We want an AC servo motor for machine tool feed axes in the catalogue, for machine builders and the shops that rebuild older machines. It should give 9 kW at 2,000 rpm all day and 150 N m in bursts. It must turn smoothly at a crawl, because any ripple shows on the cut surface. Keep rotor inertia under 0.04 kg m² and balance it to G2.5. Their 200 V class amplifiers give up to 170 V between lines, 60 A continuous and 160 A peak. Plan on 2,000 a year. Vertical axes have their own brake.

It has to fit what's already there: a 204 mm square pad with a 180 H7 bore and four M12 on a 215 circle. The shaft end is plain, 42 h6 by 80 long, tapped M16, ending 85 in front of the pad. Belts and couplings load its tip with up to 2,450 N sideways and 980 N endways, and I want 20,000 hours from the bearings. Behind the pad there's 650 mm before cable plugs, and 200 mm above the shaft axis for the connections. Everything else stays inside the pad's square. Keep it under 90 kg, with lifting points. It lives under covers in coolant splash, so IP54, in air up to 70 °C.

The power cable enters from the side through a 35 mm gland hole and ends in M6 ring lugs. The amplifier also wants a contact that opens when the winding overheats, and at least 20,000 counts a turn with index and commutation signals. That's 5 V, differential, on the usual 19-pin shell 22-14 plug. We're a normal motor works with winding, machining, grinding, welding, presswork and painting, and we buy from foundries, forges, moulders, extruders, platers and electronics houses.

# The design

**From nine kilowatts to a rotor**

9 kW at 2,000 rpm (209 rad/s) is 43 N m, held for hours. In 70 °C air with coolant about, I close the motor completely and let the body and flange shed the heat. An induction rotor would make heat in the middle, where it is hardest to remove, so I use permanent magnets. I allow 7 kPa of continuous shear at the rotor surface.

The mounting bolts set the girth. Their 26 mm seats on the 215 circle begin 94.5 mm from the axis, so on the diagonals the body is a 179 mm barrel. Between the bolts it swells into four flat ribs, 180 across, which have room for tie rods outside the core. The core gets 168 mm. With a 107 bore and 344 length, π/2 × 0.107² × 0.344 × 7,000 = 43 N m.

A shorter motor with a 125 bore would need only 252 mm of core. But at equal torque inertia grows with bore squared, from 0.032 to 0.044 kg m², over the limit. With the same slots, the back iron would also shrink from 15 mm to 6. So the rotor stays long and slim. Its 96 mm steel drum gives ½ × 19.5 kg × 0.048² = 0.0225, the magnets 3.0 × 0.050² = 0.0075, and the rings and shaft ends the rest.

Four poles mean 67 Hz at full speed, which 0.5 mm electrical steel handles without much loss. The magnets are 32 samarium-cobalt tiles, 4.25 thick. Neodymium is stronger cold, but loses flux more than twice as fast with heat. Against cogging, the tiles sit in eight rows, each turned 1.25° on the last, so the steps share out one 10° slot pitch. The slots stay straight for pulling in coils. Pegged phenolic fillers set the pitch and skew, and a 0.4 mm glass band holds the tiles. The air gap is 0.8 mm.

The 36 slots hold 18 coils of three turns, 18 turns a phase, in star. I estimate 127 V between lines at 2,000 rpm, still to be tested. That gives √3 × 127 / 209 = 1.05 N m per ampere: 41 A for 43 N m, 143 A for 150. Copper loss is about 3 × 41² × 0.042 Ω = 210 W. With iron and friction I expect 400 W, the frame 45 K above the air and the winding 60 K. In 70 °C air that is 115 °C and 130 °C, so the insulation is class F and a 150 °C switch is laced to a coil head.

**A steel core in an aluminium tube**

The core could be the housing itself, but then 687 joints between sheets would have to keep coolant out. An extruded 6063 frame has two joints, each with an O-ring, and carries heat well.

Aluminium outgrows steel by 168 × 11.3e-6 = 0.0019 mm per kelvin. A 0.1 mm press fit is gone after 53 K, well below 115 °C. So I slide the frame hot over the epoxy-coated core, as far as a shoulder, and cure at 150 °C. Cooling closes the frame on the hard bond by 0.25 mm at 20 °C, and 0.07 remains at 115 °C. The plain wall sees 70,000 × 0.25 / 168 = about 105 MPa; 6063-T6 yields at about 170. The end faces and 169 mm registers are turned afterwards, true to the stator bore.

Four M8 tie rods pull the brackets together from the rear, clear of the mounting face. A 150 N m reaction at 90 mm radius is 1.7 kN; at 0.15 friction that needs 2.8 kN a rod. Heat matters more. The 373 mm frame can outgrow the rods by 0.4 mm at 115 °C, which over 432 mm of rod is up to 195 MPa in the shank and 270 MPa in the thread, where the 2.8 kN adds 75. Mild steel would yield, so the rods are quenched and tempered 42CrMo4, which yields at about 900.

**Bearings and brackets**

The bearings stand 435.5 mm apart, and the shaft tip is 119.5 mm ahead of the front one. That bearing carries 2,450 × 555 / 435.5 = 3.1 kN, plus 0.1 kN of rotor weight. With 980 N of thrust and 160 N from the rear bearing's spring, the equivalent load is about 4.0 kN. A 6209 (35 kN rating) would last under 7,000 h; a 6309 (55 kN) lasts about 21,500 h with the shaft level. With it down, 0.26 kN of rotor weight joins the thrust, and 17,500 h remain. This bearing fixes the rotor, between a lip in the bracket and a screwed steel keeper. The rear 6208 slides against a wave washer.

Both brackets are sand-cast iron. In aluminium, the 100 mm bearing seat would open by 0.1 mm at 115 °C. The castings have at least 1° of draft and 2 mm of stock where they are turned.

The shaft and magnet drum are one piece of C45, so drum, journals and encoder seat are ground on the same centres. Bending is worst at the front circlip groove: 2,450 N × 107 mm on 42.5 mm diameter is 35 MPa. The notch can make that 140 at most; C45 bears about 200 in endless reversal. Aluminium rings at both drum ends take balancing screws.

**A cool encoder on a hot bracket**

A separate encoder shaft would need a coupling, which adds length and twist. I buy a hollow-shaft unit with 6,250 lines, or 25,000 counts, clamped on the motor shaft by two set screws. Its sprung wings allow 1 mm of axial travel, against the frame's 0.4 mm of growth. Slots in them let it be turned to the magnets' angle. A 5 mm phenolic plate parts it from the bracket; I expect it at 100 °C, against its 120 °C limit. A small board is to turn its signals into differential pairs for the 19-pin receptacle; its line drivers aren't in the model yet. The cover is die cast.

**The power box**

The box is two shells drawn from 1.2 mm steel. A level split high enough for the 35 mm hole would bury the terminals. I slant it 26.5°, so the wall is about 74 mm high at the cable and 13 mm opposite. Three 10 mm² leads come up through a grommet to M6 studs in a pressed phenolic block. Standoffs stop the lid when its foam is squeezed 30%.

**Assembly and service**

The core is stacked, welded, wound, varnished and bonded into the frame. The rotor is built with its front bracket, keeper and cover, then guided into the stator from the front. Wave washer, rear bracket and rods follow, then encoder and power box. The encoder can be changed from behind without disturbing the bearings; its harness has a loop, so the cover lifts far enough to pull the plug. The stator cannot leave the frame, so it is rewound in place or replaced with it.

The two eye bolts at the rear point rearward and serve only with the shaft down. In a level lift they would be pulled sideways, which can break them, and a bare sling round the body can slip. So a clamp goes round the frame last: a 15 mm steel bar above, a 12 mm one below and two M6 rods beside it. Its M8 eye stands 244 mm behind the pad, over the centre of mass. Nuts at 2.5 N m put 2.1 kN in each rod. At 0.15 friction the clamp then holds 1.1 kN lengthwise, against 0.8 kN of weight, and the bars see up to 140 MPa, at the pin hole in the lower one, 60% of what mild steel bears. Friction fails if a nut is left slack, so a pin in the lower bar also stands 2 mm deep in a blind hole in the frame. It sets the clamp in its place and stops it from sliding, and 3.5 mm of wall remains above the hole to keep coolant out. At the sides and below it keeps inside the pad's square, and it leaves the mounting bolts free, so it comes off once they are tight.

**Against the brief**

- 9 kW, 150 N m, and 60/160 A: 41 A and 143 A on paper; to be tested. Magnets giving a tenth less flux would need 159 A at peak, so the grade must be checked on arrival.
- 170 V: 127 V leaves 43 V for drops in the winding; to be tested at speed and load.
- Smooth running: to be tested.
- Inertia: met, 0.032 kg m² against 0.04.
- G2.5: to be tested on every rotor. 160 g mm may remain in each plane, and each ring can correct about 430.
- Bearings: missed with the shaft down, about 17,500 h; for that the front bearing and its seat must grow, to a rating of at least 58 kN. With the shaft level, met for fatigue, about 21,500 h with both loads at the tip. Some makers rate the front bearing's size at 53 kN, which falls just short, so the purchase text demands at least 55 kN, which leaves fewer makers to choose from. With the side load at the middle of the shaft end, it is about 23,700 h. How long the grease lasts at 115 °C is to be tested.
- Pad and shaft end: met, 204 mm square, 180 h7, four holes on 215; 42 h6 by 80, M16, ending 85 in front.
- Room: met, 586 mm of 650 back to the receptacle's end and 181 mm of 200 above the axis, with the rest inside the square once the lifting clamp is off.
- Mass: about 82 kg by estimate, 2 kg of it the lifting clamp; to be weighed.
- Lifting: met. With the shaft down it hangs from two M8 eye bolts, 140 kg each in line; with the shaft level, from the clamp's single eye, which bears 140 kg against 82.
- IP54 and 70 °C air: to be tested.
- Encoder: met, 25,000 counts with index, commutation signals and the 5 V connector, except the differential outputs: drivers that stand 100 °C must still be chosen.
- Power entry, lugs and thermal contact: met, a 35 mm hole in the side, M6 studs and a switch that opens at 150 °C.
- 2,000 a year: the processes suit it; not costed.

Two places need watching. The rod ways leave only 1.6 mm of frame beside the registers, less at the lead-in. And at 115 °C a register can open by 0.18 mm on its iron spigot, so clamping must hold the centre; if it slipped, with up to 0.12 mm of play in the cold fit as well, the rotor could move 0.15 mm in its 0.8 mm gap. Before release I must work out the rods' tightening for torque and side load together, and the frame's stress at these walls and the pin holes.

design.py (build123d, millimetres) builds the pieces and their assembly, and ends with product, the parts list, where each made piece names the folder of its shop programs. Its other words: bodies: what moves as one, the first standing still; joins: how the copies of a body hold; joints: a tree, each at 0 in the pose drawn; loose: taken away before the rest moves; cables: drawn only; order: each copy with the way it comes from, and how far; show: about six seconds of the product at work; stands: false if it is held, hung or bolted down; mounted: what a wall, door or bench holds; part_of: the larger machine; in_place: wound, tied or threaded where it sits; carries: the load of its use; yearly: how many are made in a year; spec: the ratings, loads, sizes and flows of such a product; drives: what moves each axis; tolerances: datums, sizes and fits that matter, by piece. Part 1 of 3:

FILE: design.py
"""Permanent-magnet AC servo motor for machine tool feed axes: 9 kW, 2,000 rpm, 204 flange."""
from functools import cache
from math import cos, degrees, hypot, radians, sin, tan

from build123d import *


# Coaxial pieces are built about z, which points to the rear, with y up. A station is a distance behind the flange face.
FOOT = (Align.CENTER, Align.CENTER, Align.MIN)
HEAD = (Align.CENTER, Align.CENTER, Align.MAX)
PITCH = {2.5: 0.45, 3: 0.5, 4: 0.7, 5: 0.8, 6: 1, 8: 1.25, 16: 2}
CLEARANCE = {2.5: 2.9, 3: 3.4, 4: 4.5, 5: 5.5, 6: 6.6, 8: 9}
LEAD_IN, DRILL_POINT = 0.5, 118
SLIP = 0.04  # a spigot's play in its register

# Flange: 204 square, four holes for M12 on 215, pilot 180 h7
FLANGE, FLANGE_CORNERS, FLANGE_BLEND, FLANGE_T = 204, 250, 12, 25
BOLT_CIRCLE, BOLT_HOLE = 215, 15
SPOT_FACE_D, SPOT_FACE = 26, 1.5  # seats of the mounting bolts
PILOT_D, PILOT_H = 180, 3
AXIS_HEIGHT = FLANGE / 2

# Body: a round barrel with four flat ribs
BODY, BARREL = 180, 179
FLAT_W, FLANK, EDGE_R, BLEND_R = 81, 70, 12.5, 15
LINE_SPACING, LINE_W, LINE_DEPTH = 69, 2, 0.6  # two fine grooves along each flat
FRONT_SEAM, REAR_SEAM, REAR_FACE = 65, 438, 497
FRAME_L, REAR_L = REAR_SEAM - FRONT_SEAM, REAR_FACE - REAR_SEAM
DRAFT, POCKET_DRAFT, CAST_R, STOCK = 1, 2, 3, 2.5  # of the sand castings

# Joints of frame and brackets
FRAME_BORE, SPIGOT_L, CAVITY_D = 168, 8, 159
RING_BORE, RING_CORD, RING_GROOVE_W, RING_GROOVE_D, RING_LAND = 162, 2, 2.7, 164.9, 2  # stretched 2%, squeezed 22%
JOINT_D, JOINT_L = 169, 7.5  # the frame's registers are wider than the core's seat: they are bored once the core is in
JOINT_GROOVE_D = RING_GROOVE_D + JOINT_D - FRAME_BORE
ROD, ROD_SPOT, ROD_L, ROD_GRIP, ROD_THREAD, ROD_WAY = 8, (80, 43.5), 460, 16, 22, 10
STOP_BORE, STOP_RAMP, STOP_LAND, STOP_AT = 165, 3, 1.5, 13  # the shoulder in the frame on which the core lands
PIN_D, PIN_L, PIN_SUNK, PIN_FIT, PIN_STATIONS = 6, 8, 0.5, 0.02, (270, 410)  # two pins in the frame run in the core's keyway
DOWEL_D, DOWEL_L, DOWEL_SET, DOWEL_SOCKET, DOWEL_SPOT = 5, 20, 13, (5.5, 9), (84, 32)  # a spring pin clocks each bracket

# Stator core: 4 poles, 36 slots
LAMINATION_T, CORE_L, CORE_BORE = 0.5, 344, 107
LAMINATIONS = round(CORE_L / LAMINATION_T)
PLATE_T, PLATE_D, PLATE_BORE = 3, 167.6, 139
CORE_FRONT = FRONT_SEAM + STOP_AT + PLATE_T
CORE_REAR = CORE_FRONT + CORE_L
SLOTS, SLOT_MOUTH, TOOTH_TIP, SLOT_R, SLOT_CENTRE = 36, 2.5, 1, 3.3, 65.3
SLOT_PITCH, SLOT_FOOT = 360 / SLOTS, CORE_BORE / 2 + TOOTH_TIP
BAR_ANGLES, BAR_W, BAR_T, BAR_SEAT, BAR_PLAY = (45, 135, 225, 315), 10, 3, 80.8, 0.1
KEYWAY_W = PIN_D + 0.3
# The core is bonded into the hot frame with a filled class F epoxy, which cures at 150 C in a line of 0.18. The frame shrinks 0.0019 a kelvin more than the core,
# so it closes on the hard epoxy by 0.25 at 20 C (hoop stress 105 MPa) and by 0.07 at its hottest, 115 C: the joint never opens, and carries the heat
CORE_D = FRAME_BORE - 0.1
LINER_T, WEDGE_T, WEDGE_W, CUFF, INSULATOR_D, INSULATOR_T = 0.25, 1, 4.2, 4, 158, 0.5

# Winding: coils of 3 turns, 7 wires of 1.4 in hand. Span in slots: (radius, height) of the head
BUNDLE_D, LEG_REACH = 7, 9
INNER_HEADS = {7: (60, 15.6), 9: (64.5, 21.2), 11: (60, 26.8)}
OUTER_HEADS = {7: (72.7, 8.2), 9: (72.7, 15.4), 11: (72.7, 22.6)}
INNER_GROUPS, OUTER_GROUPS = (90, 210, 330), (270, 30, 150)  # phases U, V, W
SWITCH_SIZE, SWITCH_ANGLE, STAR_SIZE, STAR_ANGLE = (7, 18, 4), 150, (7, 20, 10), 270
LACING_W, LACING_T, LACING_ANGLES, LEAD_D, LINK_D = 3, 0.4, range(0, 360, 60), 6, 5.5  # a loop wherever two phases cross
PAPER_T, PAPER_AT, PAPER_RADII, PAPER_ARC = 0.25, 11.85, (55.5, 63), 55  # on the legs of the outer tier, under the inner one
SEPARATOR_R, SEPARATOR_AT, SEPARATOR_H, SEPARATOR_ARC = 68, 15.7, 11, 359  # between the two tiers

# Rotor
POLES, MAGNET_ROWS, MAGNET_ARC, MAGNET_T, MAGNET_GAP, BOND = 4, 8, 72, 4.25, 0.25, 0.05
DRUM_D, ROW_L, SKEW = 96, CORE_L / MAGNET_ROWS, SLOT_PITCH / MAGNET_ROWS
MAGNET_FOOT = DRUM_D / 2 + BOND
MAGNET_CROWN, BAND_T = MAGNET_FOOT + MAGNET_T, 0.4
MAGNET_PLACES = [(row, pole * 360 / POLES + row * SKEW) for row in range(MAGNET_ROWS) for pole in range(POLES)]
FILLER_ARC, FILLER_PLAY, PEG_D, PEG_L, PEG_PLAY = 360 / POLES - MAGNET_ARC, 0.15, 4, 3, 0.15  # pegged fillers set the tiles' pitch and skew
FILLER_PLACES = [(CORE_FRONT + (row + 0.5) * ROW_L, angle + MAGNET_ARC + FILLER_ARC / 2) for row, angle in MAGNET_PLACES]
BALANCE_D, BALANCE_BORE, BALANCE_T, BALANCE_CIRCLE, BALANCE_SCREW, BALANCE_ANGLES = 102, 56, 10, 84, (5, 20), (0, 90, 180, 270)
# The rotor is balanced in two planes to G2.5 (160 g mm each). A set screw M8 x 10 in a ring corrects 110 g mm, six of them 430
WEIGHT_THREAD, WEIGHT_ANGLES = 8, [angle + step * 22.5 for angle in BALANCE_ANGLES for step in (1, 2, 3)]

# Bearings (bore, outside, width, shoulder of the inner ring)
FRONT_BEARING, FRONT_BEARING_AT = (45, 100, 25, 62), 22
REAR_BEARING, REAR_BEARING_AT = (40, 80, 18, 53), 461  # 6208, floating
FRONT_BEARING_END, REAR_BEARING_END = FRONT_BEARING_AT + FRONT_BEARING[2], REAR_BEARING_AT + REAR_BEARING[2]
BEARING_FIT, BALL_PLAY = 0.01, 0.03  # seats k5
FRONT_CLIP, REAR_CLIP = (42.5, 6.7, 4.7), (37.5, 6, 4.4)  # DIN 471: groove, lug, back
CLIP_T, CLIP_SLOT = 1.75, 1.85
WAVE_OD, WAVE_ID, WAVE_T, WAVE_H, WAVE_FREE = 79.5, 69, 0.8, 3.5, 6.5  # its height fitted and free

# Shaft: plain end 42 h6 x 80
SHAFT_D, SHAFT_OUT, SHAFT_END_L = 42, 85, 80
CENTRE_THREAD, CENTRE_TAP, CENTRE_RELIEF, CENTRE_MOUTH = 16, (36, 45), (17, 12), 23  # DIN 332 D M16
REAR_CENTRE, REAR_CENTRE_MOUTH = (4, 7.5), 8.5  # DIN 332 A 4 x 8.5
SEAL_SEAT_D, REAR_NECK_D, JOURNAL_END, STUB_D, STUB_END, SHAFT_REAR = 44.95, 49, 485, 20, 503, 536
FLAT_DEPTH, FLAT_L = 0.5, 6  # clocks the encoder to the magnets
CAP_T, CAP_L, CAP_END, CAP_SEAM = 0.8, 78, 6, 3

# Bearing cover, oil seal and keeper
COVER_D, COVER_FACE, COVER_RIM, COVER_BOSS_D = 167.9, 1, 4, 79
COVER_BACK, COVER_GAP, COVER_GROOVE_AT, COVER_RECESS_D, SEAL_STOP_D, SEAL_STOP_T = 13, 1, 6.5, 73, 62, 3
SEAL_OD, SEAL_W = 75, 8
COVER_CIRCLE, COVER_SCREW, COVER_ANGLES, COUNTERBORE_D, COUNTERBORE_DEPTH = 100, (8, 12), (30, 150, 270), 15, 9
FRONT_WEB, FRONT_HUB_D, FRONT_HUB_END, HUB_CHAMFER, FRONT_LIP_D, RIB_T, RIB_H, RIBS = 33, 114, 51, 5, 90, 12, 7, 6
# The keeper goes in from the front and clamps the outer ring to the lip by screws of its own; the cover is screwed to it
KEEPER_D, KEEPER_BORE, KEEPER_T, KEEPER_GAP, KEEPER_PLAY = 140, 82, FRONT_BEARING_AT - COVER_BACK, 0.5, 0.1
KEEPER_CIRCLE, KEEPER_SCREW, KEEPER_ANGLES, KEEPER_SINK = 122, (5, 12), (90, 210, 330), (10, 5.5)

# Rear bracket, from its joint face
REAR_WALL, REAR_HUB_D, REAR_HUB_FACE, REGISTER_D = 15, 100, 22, 62
NECK_FROM, NECK_TO, NECK_TOP = -32, 46, 99  # the pad under the terminal box
EYE_SPOT, EYE_THREAD, EYE_SHANK, EYE_COLLAR, EYE_OD, EYE_ID = (79, -31), 8, 13, 20, 36, 20  # DIN 580 M8
LABEL_SIZE, LABEL_AT = (46, 42, 0.2), 463

# Lifting clamp, over the centre of mass: a bar above the frame, a saddle below it and two rods beside it
CLAMP_AT, CLAMP_W, CLAMP_BAR_T, CLAMP_SADDLE_T, CLAMP_ROD, CLAMP_ROD_L, CLAMP_THREAD = 244, 40, 15, 12, 6, 215, 20
CLAMP_SPOTS = [(-95, 0), (95, 0)]
CLAMP_PIN_OUT, CLAMP_PIN_HOLE = 2, (6.5, 2.5)  # a pin in the saddle enters a blind hole in the frame

# Heat barrier, from the rear face: it carries the encoder, its board and its cover
BARRIER_PLATE, BARRIER_BORE, BARRIER_CIRCLE, BARRIER_SCREW, BARRIER_DRAFT = 5, 24, 80, (4, 12), 1.5
PILOT_LUG_W, PILOT_LUG_H, PILOT_LUG_ARC, PILOT_LUG_PLAY = 4, 2.5, 24, 0.2
DECK, DECK_BOSS_D, NUT_POCKET = 7, 12, 4.5

# Encoder: a unit of the 50 mm size with a hollow shaft and a two-wing spring mount, from the deck
ENCODER_D, ENCODER_BORE, ENCODER_PLAY, CASE_AT, CASE_L, QUILL_D = 50, 15, 0.02, 3, 24, 19
COLLAR_D, COLLAR_L, SET_SCREW, SET_ANGLES = 23, 6, (3, 4), (0, 120)
WING_CIRCLE, WING_ANGLES, WING_W, WING_L, WING_T, WING_SWING = 64, (0, 180), 18, 10, 0.3, 16  # the slots trim it to the rotor's magnetic angle
SET_SCREW_AT = CASE_AT + CASE_L + COLLAR_L / 2

# Encoder board, from the rear face
POST_CIRCLE, POST_ANGLES, POST_H, POST_STUD, POST_UNDERCUT, POST_AF, BOARD_SCREW = 60, (90, 210, 330), 35, 6, 0.75, 5.5, (3, 6)
BOARD_D, BOARD_BORE, BOARD_T, BOARD_HOLE = 70, 14, 1.6, 3.2
BOARD_TOP = DECK + POST_H + BOARD_T
HARNESS_SPOT, HARNESS_WAYS, READER_SOCKET_SPOT, READER_WAYS, WAY_PITCH = (0, 21), 8, (0, -26), 4, 2  # Minitek 2 x 8 and 2 x 4
SOCKET_H, PLUG_H, PLUG_GRIP = 6, 8, 0.02

# Encoder cover
HOOD_D, HOOD_H, HOOD_WALL, HOOD_R, HOOD_DRAFT = 112, 62, 3, 7, 1.5
HOOD_RIM_D, HOOD_RIM_T, HOOD_CIRCLE, HOOD_SCREW = 119, 4, 122, (5, 20)
BOSS_D, BOSS_H, BOSS_SEAT, BOSS_BORE = 16, 37, 7, 9.2  # of three screw bosses
HOOD_RING_BORE, HOOD_RING_CORD, HOOD_GROOVE_W, HOOD_GROOVE_H = 110, 1.5, 2.1, 1.15  # squeezed 23% when the rim seats
# Receptacle MS3102A22-14P (MIL-DTL-5015, shell 22)
SHELL_D, SHELL_OUT, SHELL_IN, SHELL_FLANGE, SHELL_T, SHELL_HOLES, SHELL_SCREW, CUP_L = 34.9, 19, 7, 41.3, 2.3, 31.75, (3, 8), 3
SHELL_HOLE, SHELL_BOSS_D, SHELL_BOSS_H, SHELL_GASKET_T, SHELL_SEAT = 35.5, 7, 7, 0.8, 0.65  # its gasket, free and as it sits

# Terminal box: two drawn shells that part on a slant. Origin: under the middle of its floor
BOX_X, BOX_Y, SHEET_T = -17, 455, 1.2
BOX_L, BOX_W, BOX_CORNER_R, BOX_FLOOR_R, BOX_DRAFT, DIE_R = 119, 98, 20, 7, 2.5, 2.5
RIM_H, RIM_SLANT, RIM_L, RIM_W, RIM_R, LIP, LIP_GAP = 43, 26.5, 141, 122, 7, 4.3, 0.6
LID_L, LID_W, LID_CORNER_R, LID_H, LID_EDGE_R, LID_DRAFT = 126, 107, 24, 82, 14, 2
LID_BROW, LID_BROW_R = 12, 75  # the top falls away toward the deep side
LID_SCREWS, LID_SCREW = (136, 102), (4, 6)  # of four
ENTRY_D, ENTRY_H = 35, 40
LID_GASKET, LID_GASKET_OPENING, LID_GASKET_T = (151, 117.4, 6), (141, 108, 26), 4  # foam, drawn free
STANDOFF_D, STANDOFF_L = 7.1, 4  # clinched into the rim, they stop the lid when the foam is squeezed 30%
LID_SEAT = STANDOFF_L - SHEET_T
BOX_GASKET_T, BOX_SEAT = 0.5, 0.43  # free and as it sits
BOX_Z = AXIS_HEIGHT + NECK_TOP + BOX_SEAT
# Inside the box
BOX_SPOTS, BOX_SCREW = [(3, -9), (41, -9), (3, 35), (41, 35)], (5, 10)
EARTH_SPOT, EARTH_SCREW = (22, 35), (6, 12)
LEAD_SPOT, LEAD_WAY, LEAD_WAY_DEPTH = (27, 8), 33, 30
GROMMET_HOLE, GROMMET_BORE, GROMMET_OD, GROMMET_GROOVE = 20, 15, 25, 1.5
BLOCK_SPOT, BLOCK_L, BLOCK_W, BLOCK_H, BLOCK_DECK, STUD_PITCH = (-20, 3.5), 76, 24, 14, 4, 30
BARRIER_T, BARRIER_H, BLOCK_BOSS_D, BLOCK_BOSS_H, BLOCK_SEAT, BLOCK_SCREW, STUD = 5, 26, 12, 3, 7, (4, 16), (6, 25)
BLOCK_SPOTS = [(BLOCK_SPOT[0], BLOCK_SPOT[1] + side * STUD_PITCH / 2) for side in (-1, 1)]
STUD_SPOTS = [(BLOCK_SPOT[0], BLOCK_SPOT[1] + i * STUD_PITCH) for i in (-1, 0, 1)]
LUG_ANGLES, LUG_W, LUG_T, LUG_REACH, LUG_TUBE, LUG_BARREL = (22, 0, -20), 11, 2, 20.5, 6.8, 9
STRIP_SPOT, STRIP_SCREW, STRIP_PITCH, STRIP_W, STRIP_H, STRIP_AXIS = (18, -30), (2.5, 10), 8, 16.5, 6.4, 3.4

# Standard parts, by thread
CAP_HEAD = {4: (7, 3), 5: (8.5, 4), 8: (13, 6)}  # head, key
PAN_HEAD = {2.5: (5, 2.1), 3: (5.6, 2.4), 4: (8, 3.1), 5: (9.5, 3.7), 6: (12, 4.6)}
NUT = {3: (5.5, 2.4), 6: (10, 5.2), 8: (13, 6.8)}
WASHER = {3: (3.2, 7, 0.5), 4: (4.3, 9, 0.8), 6: (6.4, 12, 1.6), 8: (8.4, 16, 1.6)}
SPRING_WASHER, SEALING_RING = (6.4, 12, 0.5), (8.2, 12, 1)
CLINCH = {2.5: (4.2, 6.3, 1.5)}  # shank, body, height


def slope(angle):
    return tan(radians(angle))


def polar(radius, angle):
    return radius * cos(radians(angle)), radius * sin(radians(angle))


def on_circle(diameter, angles):
    return [polar(diameter / 2, a) for a in angles]


def square(side, other=None):
    return [(a * side / 2, b * (other or side) / 2) for a, b in ((1, 1), (-1, 1), (-1, -1), (1, -1))]


def station(y, turn=0):
    return Plane((0, y, AXIS_HEIGHT), x_dir=(-1, 0, 0), z_dir=(0, 1, 0)).location * Rot(0, 0, turn)


def on_neck(spot):
    """A place on the box's floor, as the rear bracket has it."""
    return -(BOX_X + spot[0]), NECK_TOP, BOX_Y + spot[1] - REAR_SEAM


ROD_SPOTS = [ROD_SPOT, (-ROD_SPOT[1], ROD_SPOT[0]), (-ROD_SPOT[0], -ROD_SPOT[1]), (ROD_SPOT[1], -ROD_SPOT[0])]
FRAME_HOLES = ROD_SPOTS + [(-x, y) for x, y in ROD_SPOTS]
FRONT_DOWEL, REAR_DOWEL = DOWEL_SPOT, (-DOWEL_SPOT[0], -DOWEL_SPOT[1])  # so the frame fits one way round only
EYE_SPOTS = [EYE_SPOT, (-EYE_SPOT[0], -EYE_SPOT[1])]
BOLT_SPOTS = on_circle(BOLT_CIRCLE, (45, 135, 225, 315))
NECK_SCREWS = [*((spot, BOX_SCREW[0]) for spot in BOX_SPOTS), *((spot, BLOCK_SCREW[0]) for spot in BLOCK_SPOTS), (EARTH_SPOT, EARTH_SCREW[0])]
RIM = Plane((0, 0, RIM_H), x_dir=(cos(radians(RIM_SLANT)), 0, -sin(radians(RIM_SLANT))), z_dir=(sin(radians(RIM_SLANT)), 0, cos(radians(RIM_SLANT))))
ENTRY = Plane((-BOX_L / 2 - ENTRY_H * slope(BOX_DRAFT), 0, ENTRY_H), x_dir=(0, 1, 0), z_dir=(-1, 0, -slope(BOX_DRAFT)))

# Blind tapped holes: (depth of thread, depth of hole)
ROD_TAP, EYE_TAP, HOOD_TAP, BARRIER_TAP, NECK_TAP = (18, 22), (15, 19), (9.5, 12), (8, 10.5), (11, 13)
KEEPER_TAP, BALANCE_TAP, SHELL_TAP = (9.5, 12), (11.5, 14), (6, 7.5)


def section(points):
    """Half section for a revolve: (radius, z), or (radius, z, corner radius)."""
    with BuildSketch() as half:
        Polygon(*[p[:2] for p in points], align=None)
        for r, z, *corner in points:
            if corner:
                fillet(half.vertices().sort_by_distance((r, z, 0))[0], corner[0])
    return Plane.XZ * half.sketch


def tap_hole(d, depth):
    """A blind thread at its major diameter, with the drilled hole beyond it; the mouth is on z = 0."""
    core = (d - PITCH[d]) / 2
    with BuildPart() as hole:
        revolve(section([(0, 1), (d / 2, 1), (d / 2, -depth[0]), (core, -depth[0]), (core, -depth[1]), (0, -depth[1] - core / slope(DRILL_POINT / 2))]), Axis.Z)
    return hole.part


def plain_hole(d, depth):
    """A blind hole with the drill's point; the mouth is on z = 0."""
    with BuildPart() as hole:
        revolve(section([(0, 1), (d / 2, 1), (d / 2, -depth), (0, -depth - d / 2 / slope(DRILL_POINT / 2))]), Axis.Z)
    return hole.part


def cored_seat(hole, seat, height, top, draft):
    """A screw's hole and the pocket for its head, formed by two tapered pins that meet at the seat."""
    with BuildPart() as pins:
        revolve(section([(0, -1), (hole + (height + 1) * slope(draft), -1), (hole, height), (seat, height), (seat + (top + 1 - height) * slope(draft), top + 1), (0, top + 1)]), Axis.Z)
    return pins.part


@cache
def body_outline(grow=0):
    """The body's section, a given amount larger all round."""
    half, barrel, edge = BODY / 2 + grow, BARREL / 2 + grow, EDGE_R + grow
    top, depth = FLAT_W / 2 + edge * slope(FLANK / 2), BODY / 6
    with BuildSketch() as outline:
        Circle(barrel)
        with PolarLocations(0, 4):
            Polygon((half, -top), (half, top), (half - depth, top + depth / slope(FLANK)), (half - depth, -top - depth / slope(FLANK)), align=None)
        roots = outline.vertices().filter_by(lambda v: hypot(v.X, v.Y) < barrel + 1)
        fillet(roots, BLEND_R - grow)
        fillet(outline.vertices().filter_by(lambda v: max(abs(v.X), abs(v.Y)) > half - 0.01), edge)
    return outline.sketch


def spigot_profile(face, way):
    """A bracket's spigot with its O-ring groove, from the nose to the joint face."""
    r, root, nose = (JOINT_D - SLIP) / 2, JOINT_GROOVE_D / 2, face + way * SPIGOT_L
    near, far = face + way * RING_LAND, face + way * (RING_LAND + RING_GROOVE_W)
    return [(r - LEAD_IN, nose), (r, nose - way * 1.5), (r, far), (root, far), (root, near), (r, near), (r, face)]


def cast_spigot(d, root, nose):
    """A spigot as cast: with stock, draft and a fillet at its root."""
    r, sunk = d / 2 + STOCK, root + (1 if root > nose else -1)
    return section([(0, sunk), (r + STOCK, sunk), (r + STOCK, root), (r + abs(nose - root) * slope(POCKET_DRAFT), root, 2), (r, nose), (0, nose)])


# ---------------------------------------------------------------- housing

FRONT_FACE = [(FLANGE_CORNERS / 2 + 2, 0), (PILOT_D / 2, 0), (PILOT_D / 2, LEAD_IN - PILOT_H), (PILOT_D / 2 - LEAD_IN, -PILOT_H)]
COVER_FLOOR, KEEPER_FLOOR = COVER_BACK + COVER_GAP, FRONT_BEARING_AT + KEEPER_GAP
FRONT_BORE = [(FRAME_BORE / 2 + LEAD_IN, -PILOT_H), (FRAME_BORE / 2, 1.5 - PILOT_H), (FRAME_BORE / 2, COVER_FLOOR),
              (KEEPER_D / 2 + LEAD_IN, COVER_FLOOR), (KEEPER_D / 2, COVER_FLOOR + LEAD_IN), (KEEPER_D / 2, KEEPER_FLOOR)]
FRONT_SEAT = [(FRONT_BEARING[1] / 2 + LEAD_IN, KEEPER_FLOOR), (FRONT_BEARING[1] / 2, KEEPER_FLOOR + LEAD_IN), (FRONT_BEARING[1] / 2, FRONT_BEARING_END),
              (FRONT_LIP_D / 2, FRONT_BEARING_END), (FRONT_LIP_D / 2, FRONT_HUB_END)]
REAR_SEAT = REAR_BEARING_END + WAVE_H - REAR_SEAM
REAR_BORE = [(REAR_BEARING[1] / 2 + 1, REAR_HUB_FACE), (REAR_BEARING[1] / 2, REAR_HUB_FACE + 1), (REAR_BEARING[1] / 2, REAR_SEAT),
             (REGISTER_D / 2 + LEAD_IN, REAR_SEAT), (REGISTER_D / 2, REAR_SEAT + LEAD_IN)]


def bracket_rib(length):
    """A rib between the front bracket's hub and its wall; every other one takes a screw of the keeper."""
    foot = RIB_T / 2 + CAST_R
    half = [(foot, FRONT_WEB - 1), (foot, FRONT_WEB), (RIB_T / 2, FRONT_WEB, 2), (RIB_T / 2 - RIB_H * slope(2 * POCKET_DRAFT), FRONT_WEB + RIB_H, 2)]
    with BuildPart() as rib:
        extrude(section(half + [(-x, *rest) for x, *rest in half[::-1]]), length / 2, both=True)
    return rib.part


@cache
def front_casting():
    """The front bracket as cast; it parts at the back of the flange."""
    lean, nose = slope(POCKET_DRAFT), FRONT_SEAM + SPIGOT_L + STOCK
    hub_end, bore, recess, pilot = FRONT_HUB_END + STOCK, FRONT_LIP_D / 2 - STOCK, FRAME_BORE / 2 - STOCK, -PILOT_H - STOCK
    shoulder, step = FRONT_HUB_END - HUB_CHAMFER, KEEPER_D / 2 - STOCK
    with BuildPart() as casting:
        with BuildSketch(Plane.XY.offset(FLANGE_T)) as flange:
            Rectangle(FLANGE, FLANGE)
            Circle(FLANGE_CORNERS / 2, mode=Mode.INTERSECT)
            fillet(flange.vertices(), FLANGE_BLEND)
        extrude(amount=-FLANGE_T - STOCK, taper=DRAFT)
        loft([Pos(0, 0, z) * body_outline((FRONT_SEAM - z) * slope(DRAFT)) for z in (FLANGE_T, FRONT_SEAM + STOCK)], ruled=True)
        fillet(casting.faces().filter_by(Plane.XY).sort_by(Axis.Z)[1].inner_wires()[0].edges(), CAST_R)
        revolve(cast_spigot(FRAME_BORE, FRONT_SEAM + STOCK, nose), Axis.Z)
        revolve(cast_spigot(PILOT_D, -STOCK, pilot), Axis.Z)
        revolve(section([(0, nose), (CAVITY_D / 2 + SPIGOT_L * lean, nose), (CAVITY_D / 2 - (FRONT_SEAM + STOCK - FRONT_WEB) * lean, FRONT_WEB, CAST_R),
                         (FRONT_HUB_D / 2 + (shoulder - FRONT_WEB) * lean, FRONT_WEB, CAST_R), (FRONT_HUB_D / 2, shoulder), (FRONT_HUB_D / 2 - HUB_CHAMFER - STOCK, hub_end),
                         (bore, hub_end), (bore - (hub_end - FLANGE_T) * lean, FLANGE_T), (bore, KEEPER_FLOOR - STOCK), (step - KEEPER_T * lean, KEEPER_FLOOR - STOCK, CAST_R),
                         (step, COVER_FLOOR - STOCK), (recess - (COVER_FLOOR + PILOT_H) * lean, COVER_FLOOR - STOCK, CAST_R), (recess, pilot), (0, pilot)]), Axis.Z, mode=Mode.SUBTRACT)
        with PolarLocations((FRONT_HUB_D + CAVITY_D) / 4, RIBS, KEEPER_ANGLES[0]):
            add(bracket_rib((CAVITY_D - FRONT_HUB_D) / 2 + CAST_R), rotation=(0, 0, 90))
    return casting.part


def make_front_bracket():
    outside, nose = FRONT_FACE[0][0], FRONT_SEAM + SPIGOT_L
    with BuildPart() as bracket:
        add(front_casting())
        revolve(section([*FRONT_FACE, *FRONT_BORE, *FRONT_SEAT, (FRONT_HUB_D / 2 + 2, FRONT_HUB_END),
                         (FRONT_HUB_D / 2 + 2, nose), *spigot_profile(FRONT_SEAM, 1), (outside, FRONT_SEAM)]), Axis.Z, mode=Mode.INTERSECT)
        with Locations(*[(x, y, FLANGE_T + CAST_R) for x, y in BOLT_SPOTS]):
            CounterBoreHole(BOLT_HOLE / 2, SPOT_FACE_D / 2, CAST_R + SPOT_FACE)
        with Locations(*[Location((x, y, KEEPER_FLOOR), (180, 0, 0)) for x, y in on_circle(KEEPER_CIRCLE, KEEPER_ANGLES)]):
            add(tap_hole(KEEPER_SCREW[0], KEEPER_TAP), mode=Mode.SUBTRACT)
        with Locations(*[(x, y, FRONT_SEAM) for x, y in ROD_SPOTS]):
            add(tap_hole(ROD, ROD_TAP), mode=Mode.SUBTRACT)
        with Locations((*FRONT_DOWEL, FRONT_SEAM)):
            add(plain_hole(DOWEL_D, DOWEL_SET), mode=Mode.SUBTRACT)
    return bracket.part


def frame_outline():
    with BuildSketch() as outline:
        add(body_outline())
        with PolarLocations(BODY / 2, 4):
            with Locations((0, -LINE_SPACING / 2), (0, LINE_SPACING / 2)):
                Polygon((0, LINE_W / 2), (-LINE_DEPTH, 0), (0, -LINE_W / 2), align=None, mode=Mode.SUBTRACT)
    return outline.sketch


def frame_mouth(d, face, way):
    """The lead-in of a bore in the frame."""
    return [(d / 2 + 0.7, face), (d / 2, face + way * 1.5)]


FRAME_REGISTERS = [[*frame_mouth(JOINT_D, face, way), (JOINT_D / 2, face + way * JOINT_L), (FRAME_BORE / 2, face + way * (JOINT_L + JOINT_D - FRAME_BORE))]
                   for face, way in ((0, 1), (FRAME_L, -1))]
FRAME_STOP = [(FRAME_BORE / 2, STOP_AT - STOP_LAND - STOP_RAMP), (STOP_BORE / 2, STOP_AT - STOP_LAND), (STOP_BORE / 2, STOP_AT), (FRAME_BORE / 2, STOP_AT)]


def make_frame():
    with BuildPart() as frame:
        extrude(frame_outline(), FRAME_L)
        revolve(section([(0, 0), *FRAME_REGISTERS[0][:-1], *FRAME_STOP[1:], *FRAME_REGISTERS[1][::-1], (0, FRAME_L)]), Axis.Z, mode=Mode.SUBTRACT)
        with Locations(*FRAME_HOLES):
            Hole(ROD_WAY / 2)
        with Locations(*[Location((0, -BODY / 2, y - FRONT_SEAM), (90, 0, 0)) for y in PIN_STATIONS]):
            Hole((PIN_D - PIN_FIT) / 2, PIN_L)
        with Locations(Location((0, -BODY / 2, CLAMP_AT - FRONT_SEAM), (90, 0, 0))):
            Hole(CLAMP_PIN_HOLE[0] / 2, CLAMP_PIN_HOLE[1])
        with Locations(Location(FRONT_DOWEL, (180, 0, 0)), (*REAR_DOWEL, FRAME_L)):
            add(plain_hole(*DOWEL_SOCKET), mode=Mode.SUBTRACT)
    return frame.part


@cache
def rear_casting():
    """The rear bracket as cast; it parts at its rear face."""
    lean, back, nose = slope(POCKET_DRAFT), REAR_L + STOCK, -SPIGOT_L - STOCK
    wall, hub, bore, register = REAR_L - REAR_WALL, REAR_HUB_FACE - STOCK, REAR_BEARING[1] / 2 - STOCK, REGISTER_D / 2 - STOCK
    with BuildPart() as casting:
        loft([Pos(0, 0, z) * body_outline(z * slope(DRAFT)) for z in (-STOCK, back)], ruled=True)
        with BuildSketch(Plane.XY.offset(back)):
            with Locations(((NECK_FROM + NECK_TO) / 2, NECK_TOP + STOCK + 1)):
                Rectangle(NECK_TO - NECK_FROM + 2, BODY / 8, align=(Align.CENTER, Align.MAX))
        extrude(amount=-back - STOCK, taper=DRAFT)
        fillet(casting.edges(Select.NEW).filter_by(lambda e: e.bounding_box().size.Z > REAR_L), CAST_R)
        revolve(cast_spigot(FRAME_BORE, -STOCK, nose), Axis.Z)
        revolve(section([(0, nose), (CAVITY_D / 2 + SPIGOT_L * lean, nose), (CAVITY_D / 2 - (wall + STOCK) * lean, wall, CAST_R),
                         (REAR_HUB_D / 2 + (wall - hub) * lean, wall, CAST_R), (REAR_HUB_D / 2, hub), (bore, hub), (bore - (REAR_SEAT - REAR_HUB_FACE) * lean, REAR_SEAT - STOCK, CAST_R),
                         (register, REAR_SEAT - STOCK), (register - (back - REAR_SEAT + STOCK) * lean, back), (0, back)]), Axis.Z, mode=Mode.SUBTRACT)
    return casting.part


def make_rear_bracket():
    outside, register, hub = FLANGE_CORNERS / 2, REGISTER_D / 2, REAR_HUB_D / 2 + 2
    with BuildPart() as bracket:
        add(rear_casting())
        revolve(section([(outside, REAR_L), (outside, 0), *spigot_profile(0, -1)[::-1], (hub, -SPIGOT_L), (hub, REAR_HUB_FACE), *REAR_BORE,
                         (register, REAR_L - LEAD_IN), (register + LEAD_IN, REAR_L)]), Axis.Z, mode=Mode.INTERSECT)
        with Locations(Location((0, NECK_TOP, 0), (-90, 0, 0))):
            Box(BODY, BODY, 2 * STOCK, align=FOOT, mode=Mode.SUBTRACT)
        with Locations(Location(on_neck(LEAD_SPOT), (-90, 0, 0))):
            Hole(LEAD_WAY / 2, LEAD_WAY_DEPTH)
        for spot, d in NECK_SCREWS:
            with Locations(Location(on_neck(spot), (-90, 0, 0))):
                add(tap_hole(d, NECK_TAP), mode=Mode.SUBTRACT)
        with Locations(*ROD_SPOTS):
            Hole(CLEARANCE[ROD] / 2)
        with Locations(Location(REAR_DOWEL, (180, 0, 0))):
            add(plain_hole(DOWEL_D, DOWEL_SET), mode=Mode.SUBTRACT)
        for spots, d, depth in ((EYE_SPOTS, EYE_THREAD, EYE_TAP), (on_circle(HOOD_CIRCLE, COVER_ANGLES), HOOD_SCREW[0], HOOD_TAP),
                                (on_circle(BARRIER_CIRCLE, COVER_ANGLES), BARRIER_SCREW[0], BARRIER_TAP)):
            with Locations(*[(x, y, REAR_L) for x, y in spots]):
                add(tap_hole(d, depth), mode=Mode.SUBTRACT)
    return bracket.part


SEAL_FLOOR = SEAL_W - PILOT_H
COVER_FRONT = [(SEAL_OD / 2 + LEAD_IN, -PILOT_H), (COVER_BOSS_D / 2, -PILOT_H), (COVER_BOSS_D / 2 + 2.5, COVER_FACE, 1.5),
               (COVER_D / 2 - COVER_RIM - 1, COVER_FACE, 1.5), (COVER_D / 2 - 1, LEAD_IN - PILOT_H), (COVER_D / 2, LEAD_IN - PILOT_H)]
COVER_REAR = [(COVER_D / 2, COVER_BACK - 1.5), (COVER_D / 2 - 1, COVER_BACK)]
COVER_RECESS = [(COVER_RECESS_D / 2, COVER_BACK), (COVER_RECESS_D / 2, SEAL_FLOOR + SEAL_STOP_T), (SEAL_STOP_D / 2, SEAL_FLOOR + SEAL_STOP_T)]
COVER_SEAL_SEAT = [(SEAL_STOP_D / 2, SEAL_FLOOR), (SEAL_OD / 2, SEAL_FLOOR), (SEAL_OD / 2, 1.2 - PILOT_H)]


def make_bearing_cover():
    with BuildPart() as cover:
        revolve(section(COVER_FRONT + COVER_REAR + COVER_RECESS + COVER_SEAL_SEAT), Axis.Z)
        with BuildSketch(Plane.XY.offset(COVER_GROOVE_AT)):
            Circle(FRAME_BORE / 2)
            Circle(RING_GROOVE_D / 2, mode=Mode.SUBTRACT)
        extrude(amount=RING_GROOVE_W, mode=Mode.SUBTRACT)
        with Locations(*[Location((x, y, COVER_FACE), (180, 0, 0)) for x, y in on_circle(COVER_CIRCLE, COVER_ANGLES)]):
            CounterBoreHole(CLEARANCE[COVER_SCREW[0]] / 2, COUNTERBORE_D / 2, COUNTERBORE_DEPTH)
    return cover.part


def collar(outside, bore, length, inner=1.0):
    """A ring with all four edges chamfered."""
    r, b = outside / 2, bore / 2
    return [(b + inner, 0), (r - LEAD_IN, 0), (r, LEAD_IN), (r, length - LEAD_IN), (r - LEAD_IN, length), (b + inner, length), (b, length - inner), (b, inner)]


KEEPER_PROFILE = collar(KEEPER_D - KEEPER_PLAY, KEEPER_BORE, KEEPER_T, LEAD_IN)


def make_bearing_keeper():
    with BuildPart() as keeper:
        revolve(section(KEEPER_PROFILE), Axis.Z)
        with Locations(*on_circle(COVER_CIRCLE, COVER_ANGLES)):
            Hole(COVER_SCREW[0] / 2)
        with Locations(*[Location(spot, (180, 0, 0)) for spot in on_circle(KEEPER_CIRCLE, KEEPER_ANGLES)]):
            CounterBoreHole(CLEARANCE[KEEPER_SCREW[0]] / 2, KEEPER_SINK[0] / 2, KEEPER_SINK[1])
    return keeper.part


def make_tie_rod():
    with BuildPart() as rod:
        Cylinder(ROD / 2, ROD_L, align=FOOT)
        chamfer(rod.edges().filter_by(GeomType.CIRCLE), LEAD_IN)
    return rod.part


def make_clamp_bar():
    """The upper part of the lifting clamp, with the thread for its eye."""
    with BuildPart() as bar:
        Box(FLANGE, CLAMP_W, CLAMP_BAR_T, align=FOOT)
        chamfer(bar.edges(), LEAD_IN)
        Hole(EYE_THREAD / 2)
        with Locations(*CLAMP_SPOTS):
            Hole(CLEARANCE[CLAMP_ROD] / 2)
    return bar.part


def make_clamp_saddle():
    """The lower part of the lifting clamp, on which the motor hangs."""
    with BuildPart() as saddle:
        Box(FLANGE, CLAMP_W, CLAMP_SADDLE_T, align=FOOT)
        chamfer(saddle.edges(), LEAD_IN)
        with Locations(*CLAMP_SPOTS):
            Hole(CLAMP_ROD / 2)
        Hole((PIN_D - PIN_FIT) / 2)
    return saddle.part


def make_clamp_rod():
    with BuildPart() as rod:
        Cylinder(CLAMP_ROD / 2, CLAMP_ROD_L, align=FOOT)
        chamfer(rod.edges().filter_by(GeomType.CIRCLE), LEAD_IN)
    return rod.part


def make_label():
    with BuildPart() as label:
        with BuildSketch():
            RectangleRounded(*LABEL_SIZE[:2], 1.5)
        extrude(amount=LABEL_SIZE[2])
    return label.part


# ---------------------------------------------------------------- stator

def slot_half_width(radius, inset=0):
    """The slot's sides run parallel to its teeth."""
    return (SLOT_R - inset) / cos(radians(SLOT_PITCH / 2)) - (SLOT_CENTRE - radius) * slope(SLOT_PITCH / 2)


def slot_room(foot, inset=0):
    """A slot along x, from the radius foot to its round bottom, less an inset."""
    dx, dy = polar(SLOT_R - inset, 90 + SLOT_PITCH / 2)
    w = slot_half_width(foot, inset)
    with BuildSketch() as room:
        with BuildLine():
            Polyline((SLOT_CENTRE + dx, dy), (foot, w), (foot, -w), (SLOT_CENTRE + dx, -dy))
            ThreePointArc((SLOT_CENTRE + dx, -dy), (SLOT_CENTRE + SLOT_R - inset, 0), (SLOT_CENTRE + dx, dy))
        make_face()
    return room.sketch


def core_outline(diameter):
    with BuildSketch() as outline:
        Circle(diameter / 2)
        with PolarLocations(BAR_SEAT, len(BAR_ANGLES), BAR_ANGLES[0]):
            Rectangle(2 * BAR_T, BAR_W + BAR_PLAY, align=(Align.MIN, Align.CENTER), mode=Mode.SUBTRACT)
        with Locations((0, -BAR_SEAT)):
            Rectangle(KEYWAY_W, 2 * BAR_T, align=(Align.CENTER, Align.MAX), mode=Mode.SUBTRACT)
    return outline.sketch


def make_lamination():
    with BuildPart() as lamination:
        with BuildSketch():
            add(core_outline(CORE_D))
            Circle(CORE_BORE / 2, mode=Mode.SUBTRACT)
            with PolarLocations(0, SLOTS, SLOT_PITCH / 2):
                add(slot_room(SLOT_FOOT), mode=Mode.SUBTRACT)
            with PolarLocations(CORE_BORE / 2, SLOTS, SLOT_PITCH / 2):
                Rectangle(3 * TOOTH_TIP, SLOT_MOUTH, mode=Mode.SUBTRACT)
        extrude(amount=LAMINATION_T)
    return lamination.part


def make_core_end_plate():
    with BuildPart() as plate:
        extrude(core_outline(PLATE_D), PLATE_T)
        Hole(PLATE_BORE / 2)
    return plate.part


BAR_L = CORE_L + PLATE_T  # the welds fill the notches of the end plates


def make_core_bar():
    with BuildPart() as bar:
        Box(BAR_T, BAR_W, BAR_L)
    return bar.part


LINER_L, LINER_FOOT = CORE_L + 2 * CUFF, SLOT_FOOT + 0.1


def make_slot_liner():
    with BuildPart() as liner:
        with BuildSketch():
            add(slot_room(LINER_FOOT))
            add(slot_room(SLOT_FOOT, LINER_T), mode=Mode.SUBTRACT)
        extrude(amount=LINER_L)
    return liner.part


def make_slot_wedge():
    with BuildPart() as wedge:
        Box(LINER_L, WEDGE_W, WEDGE_T, align=FOOT)
    return wedge.part


def make_end_insulator():
    with BuildPart() as ring:
        Cylinder(INSULATOR_D / 2, INSULATOR_T, align=FOOT)
        Hole(SLOT_CENTRE + SLOT_R + 0.2)
    return ring.part


def coil_head(span, radius, height):
    """The bundle that turns from one slot to the other, from the core's face outward."""
    half, leg, low = span * SLOT_PITCH / 2, (SLOT_FOOT + SLOT_CENTRE + SLOT_R) / 2, BUNDLE_D + 1
    start, end = Vector(*polar(leg, half), low), Vector(*polar(radius, half - 7), height)
    leaving = Vector(*polar(1, half), 0) if radius > SLOT_CENTRE else Vector(0, 0, 1)  # the outer tier steps out under the inner one
    flipped = lambda v: Vector(v.X, -v.Y, v.Z)
    with BuildPart() as head:
        with BuildLine() as path:
            rise = [Vector(*polar(radius - 1.5, half), low + 4)] if radius > SLOT_CENTRE and height > 2 * low else []
            Spline(start, *rise, end, tangents=[leaving, Vector(*polar(1, half - 97), 0)])
            ThreePointArc(end, (radius, 0, height), flipped(end))
            Spline(flipped(end), *map(flipped, rise), flipped(start), tangents=[Vector(*polar(1, -half - 83), 0), -flipped(leaving)])
        with BuildSketch(Plane(start, z_dir=leaving)):
            Circle(BUNDLE_D / 2)
        sweep(path=path.line)
    return head.part


def make_coil_group(heads):
    """Three concentric coils, wound in one length of wire."""
    with BuildPart() as group:
        with BuildSketch(Plane.XY.offset(-LEG_REACH)):
            with Locations(*[Rot(0, 0, side * span * SLOT_PITCH / 2) for span in heads for side in (-1, 1)]):
                add(slot_room(SLOT_FOOT + WEDGE_T, LINER_T + 0.02))
        extrude(amount=CORE_L + 2 * LEG_REACH)
        for span, (radius, height) in heads.items():
            head = coil_head(span, radius, height)
            add([Pos(0, 0, CORE_L) * head, Rot(180, 0, 0) * head])
        crowns = [Vector(radius, 0, CORE_L + height) for radius, height in heads.values()]
        for a, b in zip(crowns, crowns[1:]):  # where the wire crosses to the next coil
            with Locations(Plane(a, z_dir=b - a)):
                Cylinder(BUNDLE_D / 4, (b - a).length, align=FOOT)
    return group.part


def make_inner_coil_group():
    return make_coil_group(INNER_HEADS)


def make_outer_coil_group():
    return make_coil_group(OUTER_HEADS)


def make_phase_paper():
    """It lies between an inner coil group and the legs of the two outer ones that pass under it."""
    with BuildPart() as paper:
        with BuildSketch():
            Circle(PAPER_RADII[1])
            Circle(PAPER_RADII[0], mode=Mode.SUBTRACT)
            Polygon((0, 0), *on_circle(CORE_D, (-PAPER_ARC / 2, PAPER_ARC / 2)), align=None, mode=Mode.INTERSECT)
        extrude(amount=PAPER_T)
    return paper.part


def make_phase_separator():
    """A strip laid round the inner tier of heads; its ends meet between two of the groups."""
    with BuildPart() as strip:
        revolve(section([(SEPARATOR_R, 0), (SEPARATOR_R + PAPER_T, 0), (SEPARATOR_R + PAPER_T, SEPARATOR_H), (SEPARATOR_R, SEPARATOR_H)]), Axis.Z, SEPARATOR_ARC)
    return strip.part


def make_sleeved(size):
    """The thermal switch or the crimp of the star point, in its insulating sleeve."""
    with BuildPart() as sleeve:
        Box(*size, align=FOOT)
        fillet(sleeve.edges().filter_by(Axis.Y), 1)
    return sleeve.part


def make_lacing_tape(size):
    """A loop round the three heads of an outer coil group, and over the sleeve of this size that lies on them."""
    radius, low = OUTER_HEADS[7]
    high = OUTER_HEADS[11][1] + BUNDLE_D / 2 + size[2]
    with BuildPart() as tape:
        for grow, mode in ((LACING_T, Mode.ADD), (0, Mode.SUBTRACT)):
            r = BUNDLE_D / 2 + grow
            loop = section([(radius - r, low - r, r - 0.1), (radius + r, low - r, r - 0.1), (radius + r, high + grow, 1 + grow), (radius - r, high + grow, 1 + grow)])
            extrude(loop, LACING_W / 2, both=True, mode=mode)
    return tape.part


def make_head_lacing(leads=0):
    """A loop between two legs and round both tiers of heads; at the rear it also takes in the leads that lie on them."""
    (inner, inner_top), (outer, outer_top), low = INNER_HEADS[11], OUTER_HEADS[11], OUTER_HEADS[7][1]
    with BuildSketch() as loop:
        Polygon((inner, low), (outer, low), (outer, outer_top + leads), (inner, inner_top + leads), align=None)
        heads = offset(amount=BUNDLE_D / 2)
        offset(amount=LACING_T)
        add(heads, mode=Mode.SUBTRACT)
    with BuildPart() as tape:
        extrude(Plane.XZ * loop.sketch, LACING_W / 2, both=True)
    return tape.part


# ---------------------------------------------------------------- rotor

SEAT_R, DRUM_R, ENCODER_SEAT_R = (BALANCE_BORE - SLIP) / 2, DRUM_D / 2, (ENCODER_BORE - ENCODER_PLAY) / 2
FRONT_JOURNAL_R, REAR_JOURNAL_R = (FRONT_BEARING[0] + BEARING_FIT) / 2, (REAR_BEARING[0] + BEARING_FIT) / 2
SHOULDER, SEAT_END = SHAFT_END_L - SHAFT_OUT, CORE_REAR + BALANCE_T + 2
SHAFT_GROOVES = [(FRONT_CLIP[0], FRONT_BEARING_AT - CLIP_SLOT), (REAR_CLIP[0], REAR_BEARING_END)]
SHAFT_FRONT = [(SHAFT_D / 2 - 1, -SHAFT_OUT), (SHAFT_D / 2, 1 - SHAFT_OUT), (SHAFT_D / 2, SHOULDER), (SEAL_SEAT_D / 2 - 0.8, SHOULDER), (SEAL_SEAT_D / 2, SHOULDER + 2),
               (SEAL_SEAT_D / 2, FRONT_BEARING_AT - 1), (FRONT_JOURNAL_R, FRONT_BEARING_AT - 1), (FRONT_JOURNAL_R, FRONT_BEARING_END),
               (SEAT_R - LEAD_IN, FRONT_BEARING_END), (SEAT_R, FRONT_BEARING_END + LEAD_IN), (SEAT_R, CORE_FRONT, 0.8), (DRUM_R - LEAD_IN, CORE_FRONT), (DRUM_R, CORE_FRONT + LEAD_IN)]
SHAFT_BACK = [(ENCODER_SEAT_R - LEAD_IN, SHAFT_REAR), (ENCODER_SEAT_R, SHAFT_REAR - LEAD_IN), (ENCODER_SEAT_R, STUB_END), (STUB_D / 2 - LEAD_IN, STUB_END), (STUB_D / 2, STUB_END - LEAD_IN),
              (STUB_D / 2, JOURNAL_END, 1), (REAR_JOURNAL_R - 1, JOURNAL_END), (REAR_JOURNAL_R, JOURNAL_END - 1), (REAR_JOURNAL_R, REAR_BEARING_AT),
              (REAR_NECK_D / 2 - LEAD_IN, REAR_BEARING_AT), (REAR_NECK_D / 2, REAR_BEARING_AT - LEAD_IN), (REAR_NECK_D / 2, SEAT_END, 2),
              (SEAT_R - 1, SEAT_END), (SEAT_R, SEAT_END - 1), (SEAT_R, CORE_REAR, 0.8), (DRUM_R - LEAD_IN, CORE_REAR), (DRUM_R, CORE_REAR - LEAD_IN)]
SHAFT_SHOULDERS = [(SHAFT_D / 2, SHOULDER, 1), (FRONT_JOURNAL_R, FRONT_BEARING_END, 1), (REAR_JOURNAL_R, REAR_BEARING_AT, -1), (ENCODER_SEAT_R, STUB_END, -1)]
BALANCE_SPOTS, PEG_HOLE = on_circle(BALANCE_CIRCLE, BALANCE_ANGLES), (PEG_D, PEG_L + 0.5)


def relief(r, z, way):
    """The run-out for the grinding wheel where a seat meets its shoulder: DIN 509 E 0.8 x 0.3."""
    depth, ramp, flat = 0.3, 15, 1.4
    return [(r + depth, z - way * (flat + 2 * depth / slope(ramp))), (r - depth, z - way * flat), (r - depth, z, 0.8), (r + 1, z)]


def radial(radius, z, angle):
    """A place on a cylinder, with z pointing outward and y along the axis."""
    return Plane((*polar(radius, angle), z), x_dir=(*polar(1, angle + 90), 0), z_dir=(*polar(1, angle), 0)).location


def make_shaft():
    """One piece with the drum that carries the magnets, so that drum, journals and encoder seat are ground on the same centres."""
    with BuildPart() as shaft:
        revolve(section([(0, -SHAFT_OUT), *SHAFT_FRONT, *SHAFT_BACK[::-1], (0, SHAFT_REAR)]), Axis.Z)
        for shoulder in SHAFT_SHOULDERS:
            revolve(section(relief(*shoulder)), Axis.Z, mode=Mode.SUBTRACT)
        for groove, z in SHAFT_GROOVES:
            with BuildSketch(Plane.XY.offset(z)):
                Circle(DRUM_R)
                Circle(groove / 2, mode=Mode.SUBTRACT)
            extrude(amount=CLIP_SLOT, mode=Mode.SUBTRACT)
        with Locations(*[radial(DRUM_R, z, angle) for z, angle in FILLER_PLACES]):
            add(plain_hole(*PEG_HOLE), mode=Mode.SUBTRACT)
        with Locations(Location((0, 0, CORE_FRONT), (180, 0, 0)), (0, 0, CORE_REAR)):
            with Locations(*BALANCE_SPOTS):
                add(tap_hole(BALANCE_SCREW[0], BALANCE_TAP), mode=Mode.SUBTRACT)
        with Locations((ENCODER_BORE / 2 - FLAT_DEPTH, 0, SHAFT_REAR)):
            Box(2 * FLAT_DEPTH, ENCODER_BORE, FLAT_L, align=(Align.MIN, Align.CENTER, Align.MAX), mode=Mode.SUBTRACT)
        with Locations(Location((0, 0, -SHAFT_OUT), (180, 0, 0))):
            add([tap_hole(CENTRE_THREAD, CENTRE_TAP), plain_hole(*CENTRE_RELIEF)], mode=Mode.SUBTRACT)
            Cone(0, CENTRE_MOUTH / 2, CENTRE_MOUTH / 2 / slope(30), align=HEAD, mode=Mode.SUBTRACT)
        with Locations((0, 0, SHAFT_REAR)):
            add(plain_hole(*REAR_CENTRE), mode=Mode.SUBTRACT)
            Cone(0, REAR_CENTRE_MOUTH / 2, REAR_CENTRE_MOUTH / 2 / slope(30), align=HEAD, mode=Mode.SUBTRACT)
    return shaft.part


BALANCE_PROFILE = collar(BALANCE_D, BALANCE_BORE, BALANCE_T)


def make_balance_ring():
    with BuildPart() as ring:
        revolve(section(BALANCE_PROFILE), Axis.Z)
        with Locations(*BALANCE_SPOTS):
            Hole(CLEARANCE[BALANCE_SCREW[0]] / 2)
        with Locations(*on_circle(BALANCE_CIRCLE, WEIGHT_ANGLES)):
            Hole(WEIGHT_THREAD / 2)
    return ring.part


def make_magnet():
    length = ROW_L - MAGNET_GAP
    with BuildPart() as magnet:
        revolve(section([(MAGNET_FOOT, 0), (MAGNET_CROWN, 0), (MAGNET_CROWN, length), (MAGNET_FOOT, length)]), Axis.Z, MAGNET_ARC)
    return magnet.part


FILLER_HALF = FILLER_ARC / 2 - degrees(FILLER_PLAY / MAGNET_FOOT)
FILLER_EDGE = MAGNET_CROWN * cos(radians(FILLER_HALF))

def make_pole_filler():
    """It fills the gap between two tiles of a row, and stands by its peg in the drum. The rotor's axis is y."""
    peg = (PEG_D - PEG_PLAY) / 2
    with BuildPart() as filler:
        with BuildSketch(Plane.XZ):
            Circle(MAGNET_CROWN)
            Circle(MAGNET_FOOT, mode=Mode.SUBTRACT)
            Polygon((0, 0), *on_circle(CORE_D, (90 - FILLER_HALF, 90 + FILLER_HALF)), align=None, mode=Mode.INTERSECT)
        extrude(amount=ROW_L / 2, both=True)
        half, low = (ROW_L - MAGNET_GAP) / 2, FILLER_EDGE - 2 * MAGNET_T
        ends = [(half - 2 * MAGNET_T * slope(2), low), (half, FILLER_EDGE), (half - MAGNET_T * slope(2), FILLER_EDGE + MAGNET_T)]
        with BuildSketch(Plane.YZ):
            Polygon(*ends, *[(-y, z) for y, z in ends[::-1]], align=None)
        extrude(amount=DRUM_R, both=True, mode=Mode.INTERSECT)
        with Locations((0, 0, DRUM_R - PEG_L)):
            Cone(peg - PEG_L * slope(1), peg, PEG_L + 2 * BOND, align=FOOT)
    return filler.part


def make_magnet_band():
    with BuildPart() as band:
        Cylinder(MAGNET_CROWN + BAND_T, CORE_L, align=FOOT)
        Hole(MAGNET_CROWN)
    return band.part


def make_shaft_cap():
    """A thin sleeve for transport, pinched shut beyond the shaft's end."""
    with BuildPart() as cap:
        for grow, mode in ((CAP_T, Mode.ADD), (0, Mode.SUBTRACT)):
            r = SHAFT_D / 2 + grow
            Cylinder(r, CAP_L, align=FOOT, mode=mode)
            with BuildSketch():
                Circle(r)
            with BuildSketch(Plane.XY.offset(-CAP_END - grow)):
                Ellipse(r - LEAD_IN, CAP_SEAM + grow)
            loft(mode=mode)
    return cap.part


# ---------------------------------------------------------------- encoder

WING_SPOTS = on_circle(WING_CIRCLE, WING_ANGLES)
DECK_SPOTS = on_circle(POST_CIRCLE, POST_ANGLES) + WING_SPOTS


def nut_pockets():
    """Hexagon pockets under the deck: the nuts in them stand clear of the warm bracket."""
    with BuildPart() as pockets:
        with BuildSketch():
            with Locations(*DECK_SPOTS):
                RegularPolygon(NUT[BOARD_SCREW[0]][0] / 2 + 0.05 + NUT_POCKET * slope(DRAFT), 6, major_radius=False)
        extrude(amount=NUT_POCKET, taper=DRAFT)
    return pockets.part


def make_heat_barrier():
    """A phenolic plate with the outline of the cover's rim; three lugs centre it in the rear bracket."""
    lean, lugs = slope(BARRIER_DRAFT), (REGISTER_D - PILOT_LUG_PLAY - PILOT_LUG_W) / 2
    holes = [((0, 0), BARRIER_BORE), *((spot, CLEARANCE[BOARD_SCREW[0]]) for spot in DECK_SPOTS), *((spot, CLEARANCE[BARRIER_SCREW[0]]) for spot in on_circle(BARRIER_CIRCLE, COVER_ANGLES)),
             *((spot, CLEARANCE[HOOD_SCREW[0]]) for spot in on_circle(HOOD_CIRCLE, COVER_ANGLES))]
    with BuildPart() as barrier:
        Cone(HOOD_RIM_D / 2 + BARRIER_PLATE * lean, HOOD_RIM_D / 2, BARRIER_PLATE, align=FOOT)
        extrude(Pos(0, 0, BARRIER_PLATE) * hood_bosses(), -BARRIER_PLATE, taper=-BARRIER_DRAFT)
        with Locations(*[(x, y, BARRIER_PLATE) for x, y in DECK_SPOTS]):
            Cone(DECK_BOSS_D / 2 + (DECK - BARRIER_PLATE) * slope(10), DECK_BOSS_D / 2, DECK - BARRIER_PLATE, align=FOOT)
        with BuildSketch():
            for angle in COVER_ANGLES:
                SlotArc(Edge.make_circle(lugs, start_angle=angle - PILOT_LUG_ARC / 2, end_angle=angle + PILOT_LUG_ARC / 2), PILOT_LUG_W)
        extrude(amount=-PILOT_LUG_H, taper=BARRIER_DRAFT)
        add([hood_groove(), nut_pockets()], mode=Mode.SUBTRACT)
        for spot, d in holes:
            with Locations(spot):
                Cone(d / 2, d / 2 + DECK * slope(DRAFT), DECK, align=FOOT, mode=Mode.SUBTRACT)
    return barrier.part


def make_encoder_case():
    """The unit's fixed part: disc, read head and two preloaded bearings lie inside. The wings are stiff in torsion only."""
    r, foot = ENCODER_D / 2, (WING_CIRCLE - WING_L) / 2
    wing = [(foot, 0), (foot + WING_L, 0), (foot + WING_L, WING_T), (foot + WING_T, WING_T), (foot + WING_T, CASE_AT), (r - WING_L, CASE_AT), (r - WING_L, CASE_AT - WING_T),
            (foot, CASE_AT - WING_T)]
    with BuildPart() as case:
        with Locations((0, 0, CASE_AT)):
            Cylinder(r, CASE_L, align=FOOT)
        chamfer(case.edges().group_by(Axis.Z)[-1], 1)
        Hole(QUILL_D / 2 + 0.1)
        for angle in WING_ANGLES:
            extrude(Rot(0, 0, angle) * section(wing), WING_W / 2, both=True)
        with BuildSketch():
            for angle in WING_ANGLES:
                SlotArc(Edge.make_circle(WING_CIRCLE / 2, start_angle=angle - WING_SWING / 2, end_angle=angle + WING_SWING / 2), WASHER[BOARD_SCREW[0]][0])
        extrude(amount=WING_T, mode=Mode.SUBTRACT)
    return case.part


def make_encoder_hollow_shaft():
    """The unit's turning part, with a collar for two set screws."""
    bore, r, collar_r, front, back = ENCODER_BORE / 2, QUILL_D / 2, COLLAR_D / 2, CASE_AT - 0.1, CASE_AT + CASE_L + 0.1
    end = CASE_AT + CASE_L + COLLAR_L
    with BuildPart() as quill:
        revolve(section([(bore, front - 1 + LEAD_IN), (bore + LEAD_IN, front - 1), (collar_r, front - 1), (collar_r, front), (r, front), (r, back), (collar_r, back), (collar_r, end), (bore, end)]), Axis.Z)
        with Locations(*[radial(collar_r, SET_SCREW_AT, angle) for angle in SET_ANGLES]):
            Hole(SET_SCREW[0] / 2, collar_r - bore + 1)
    return quill.part
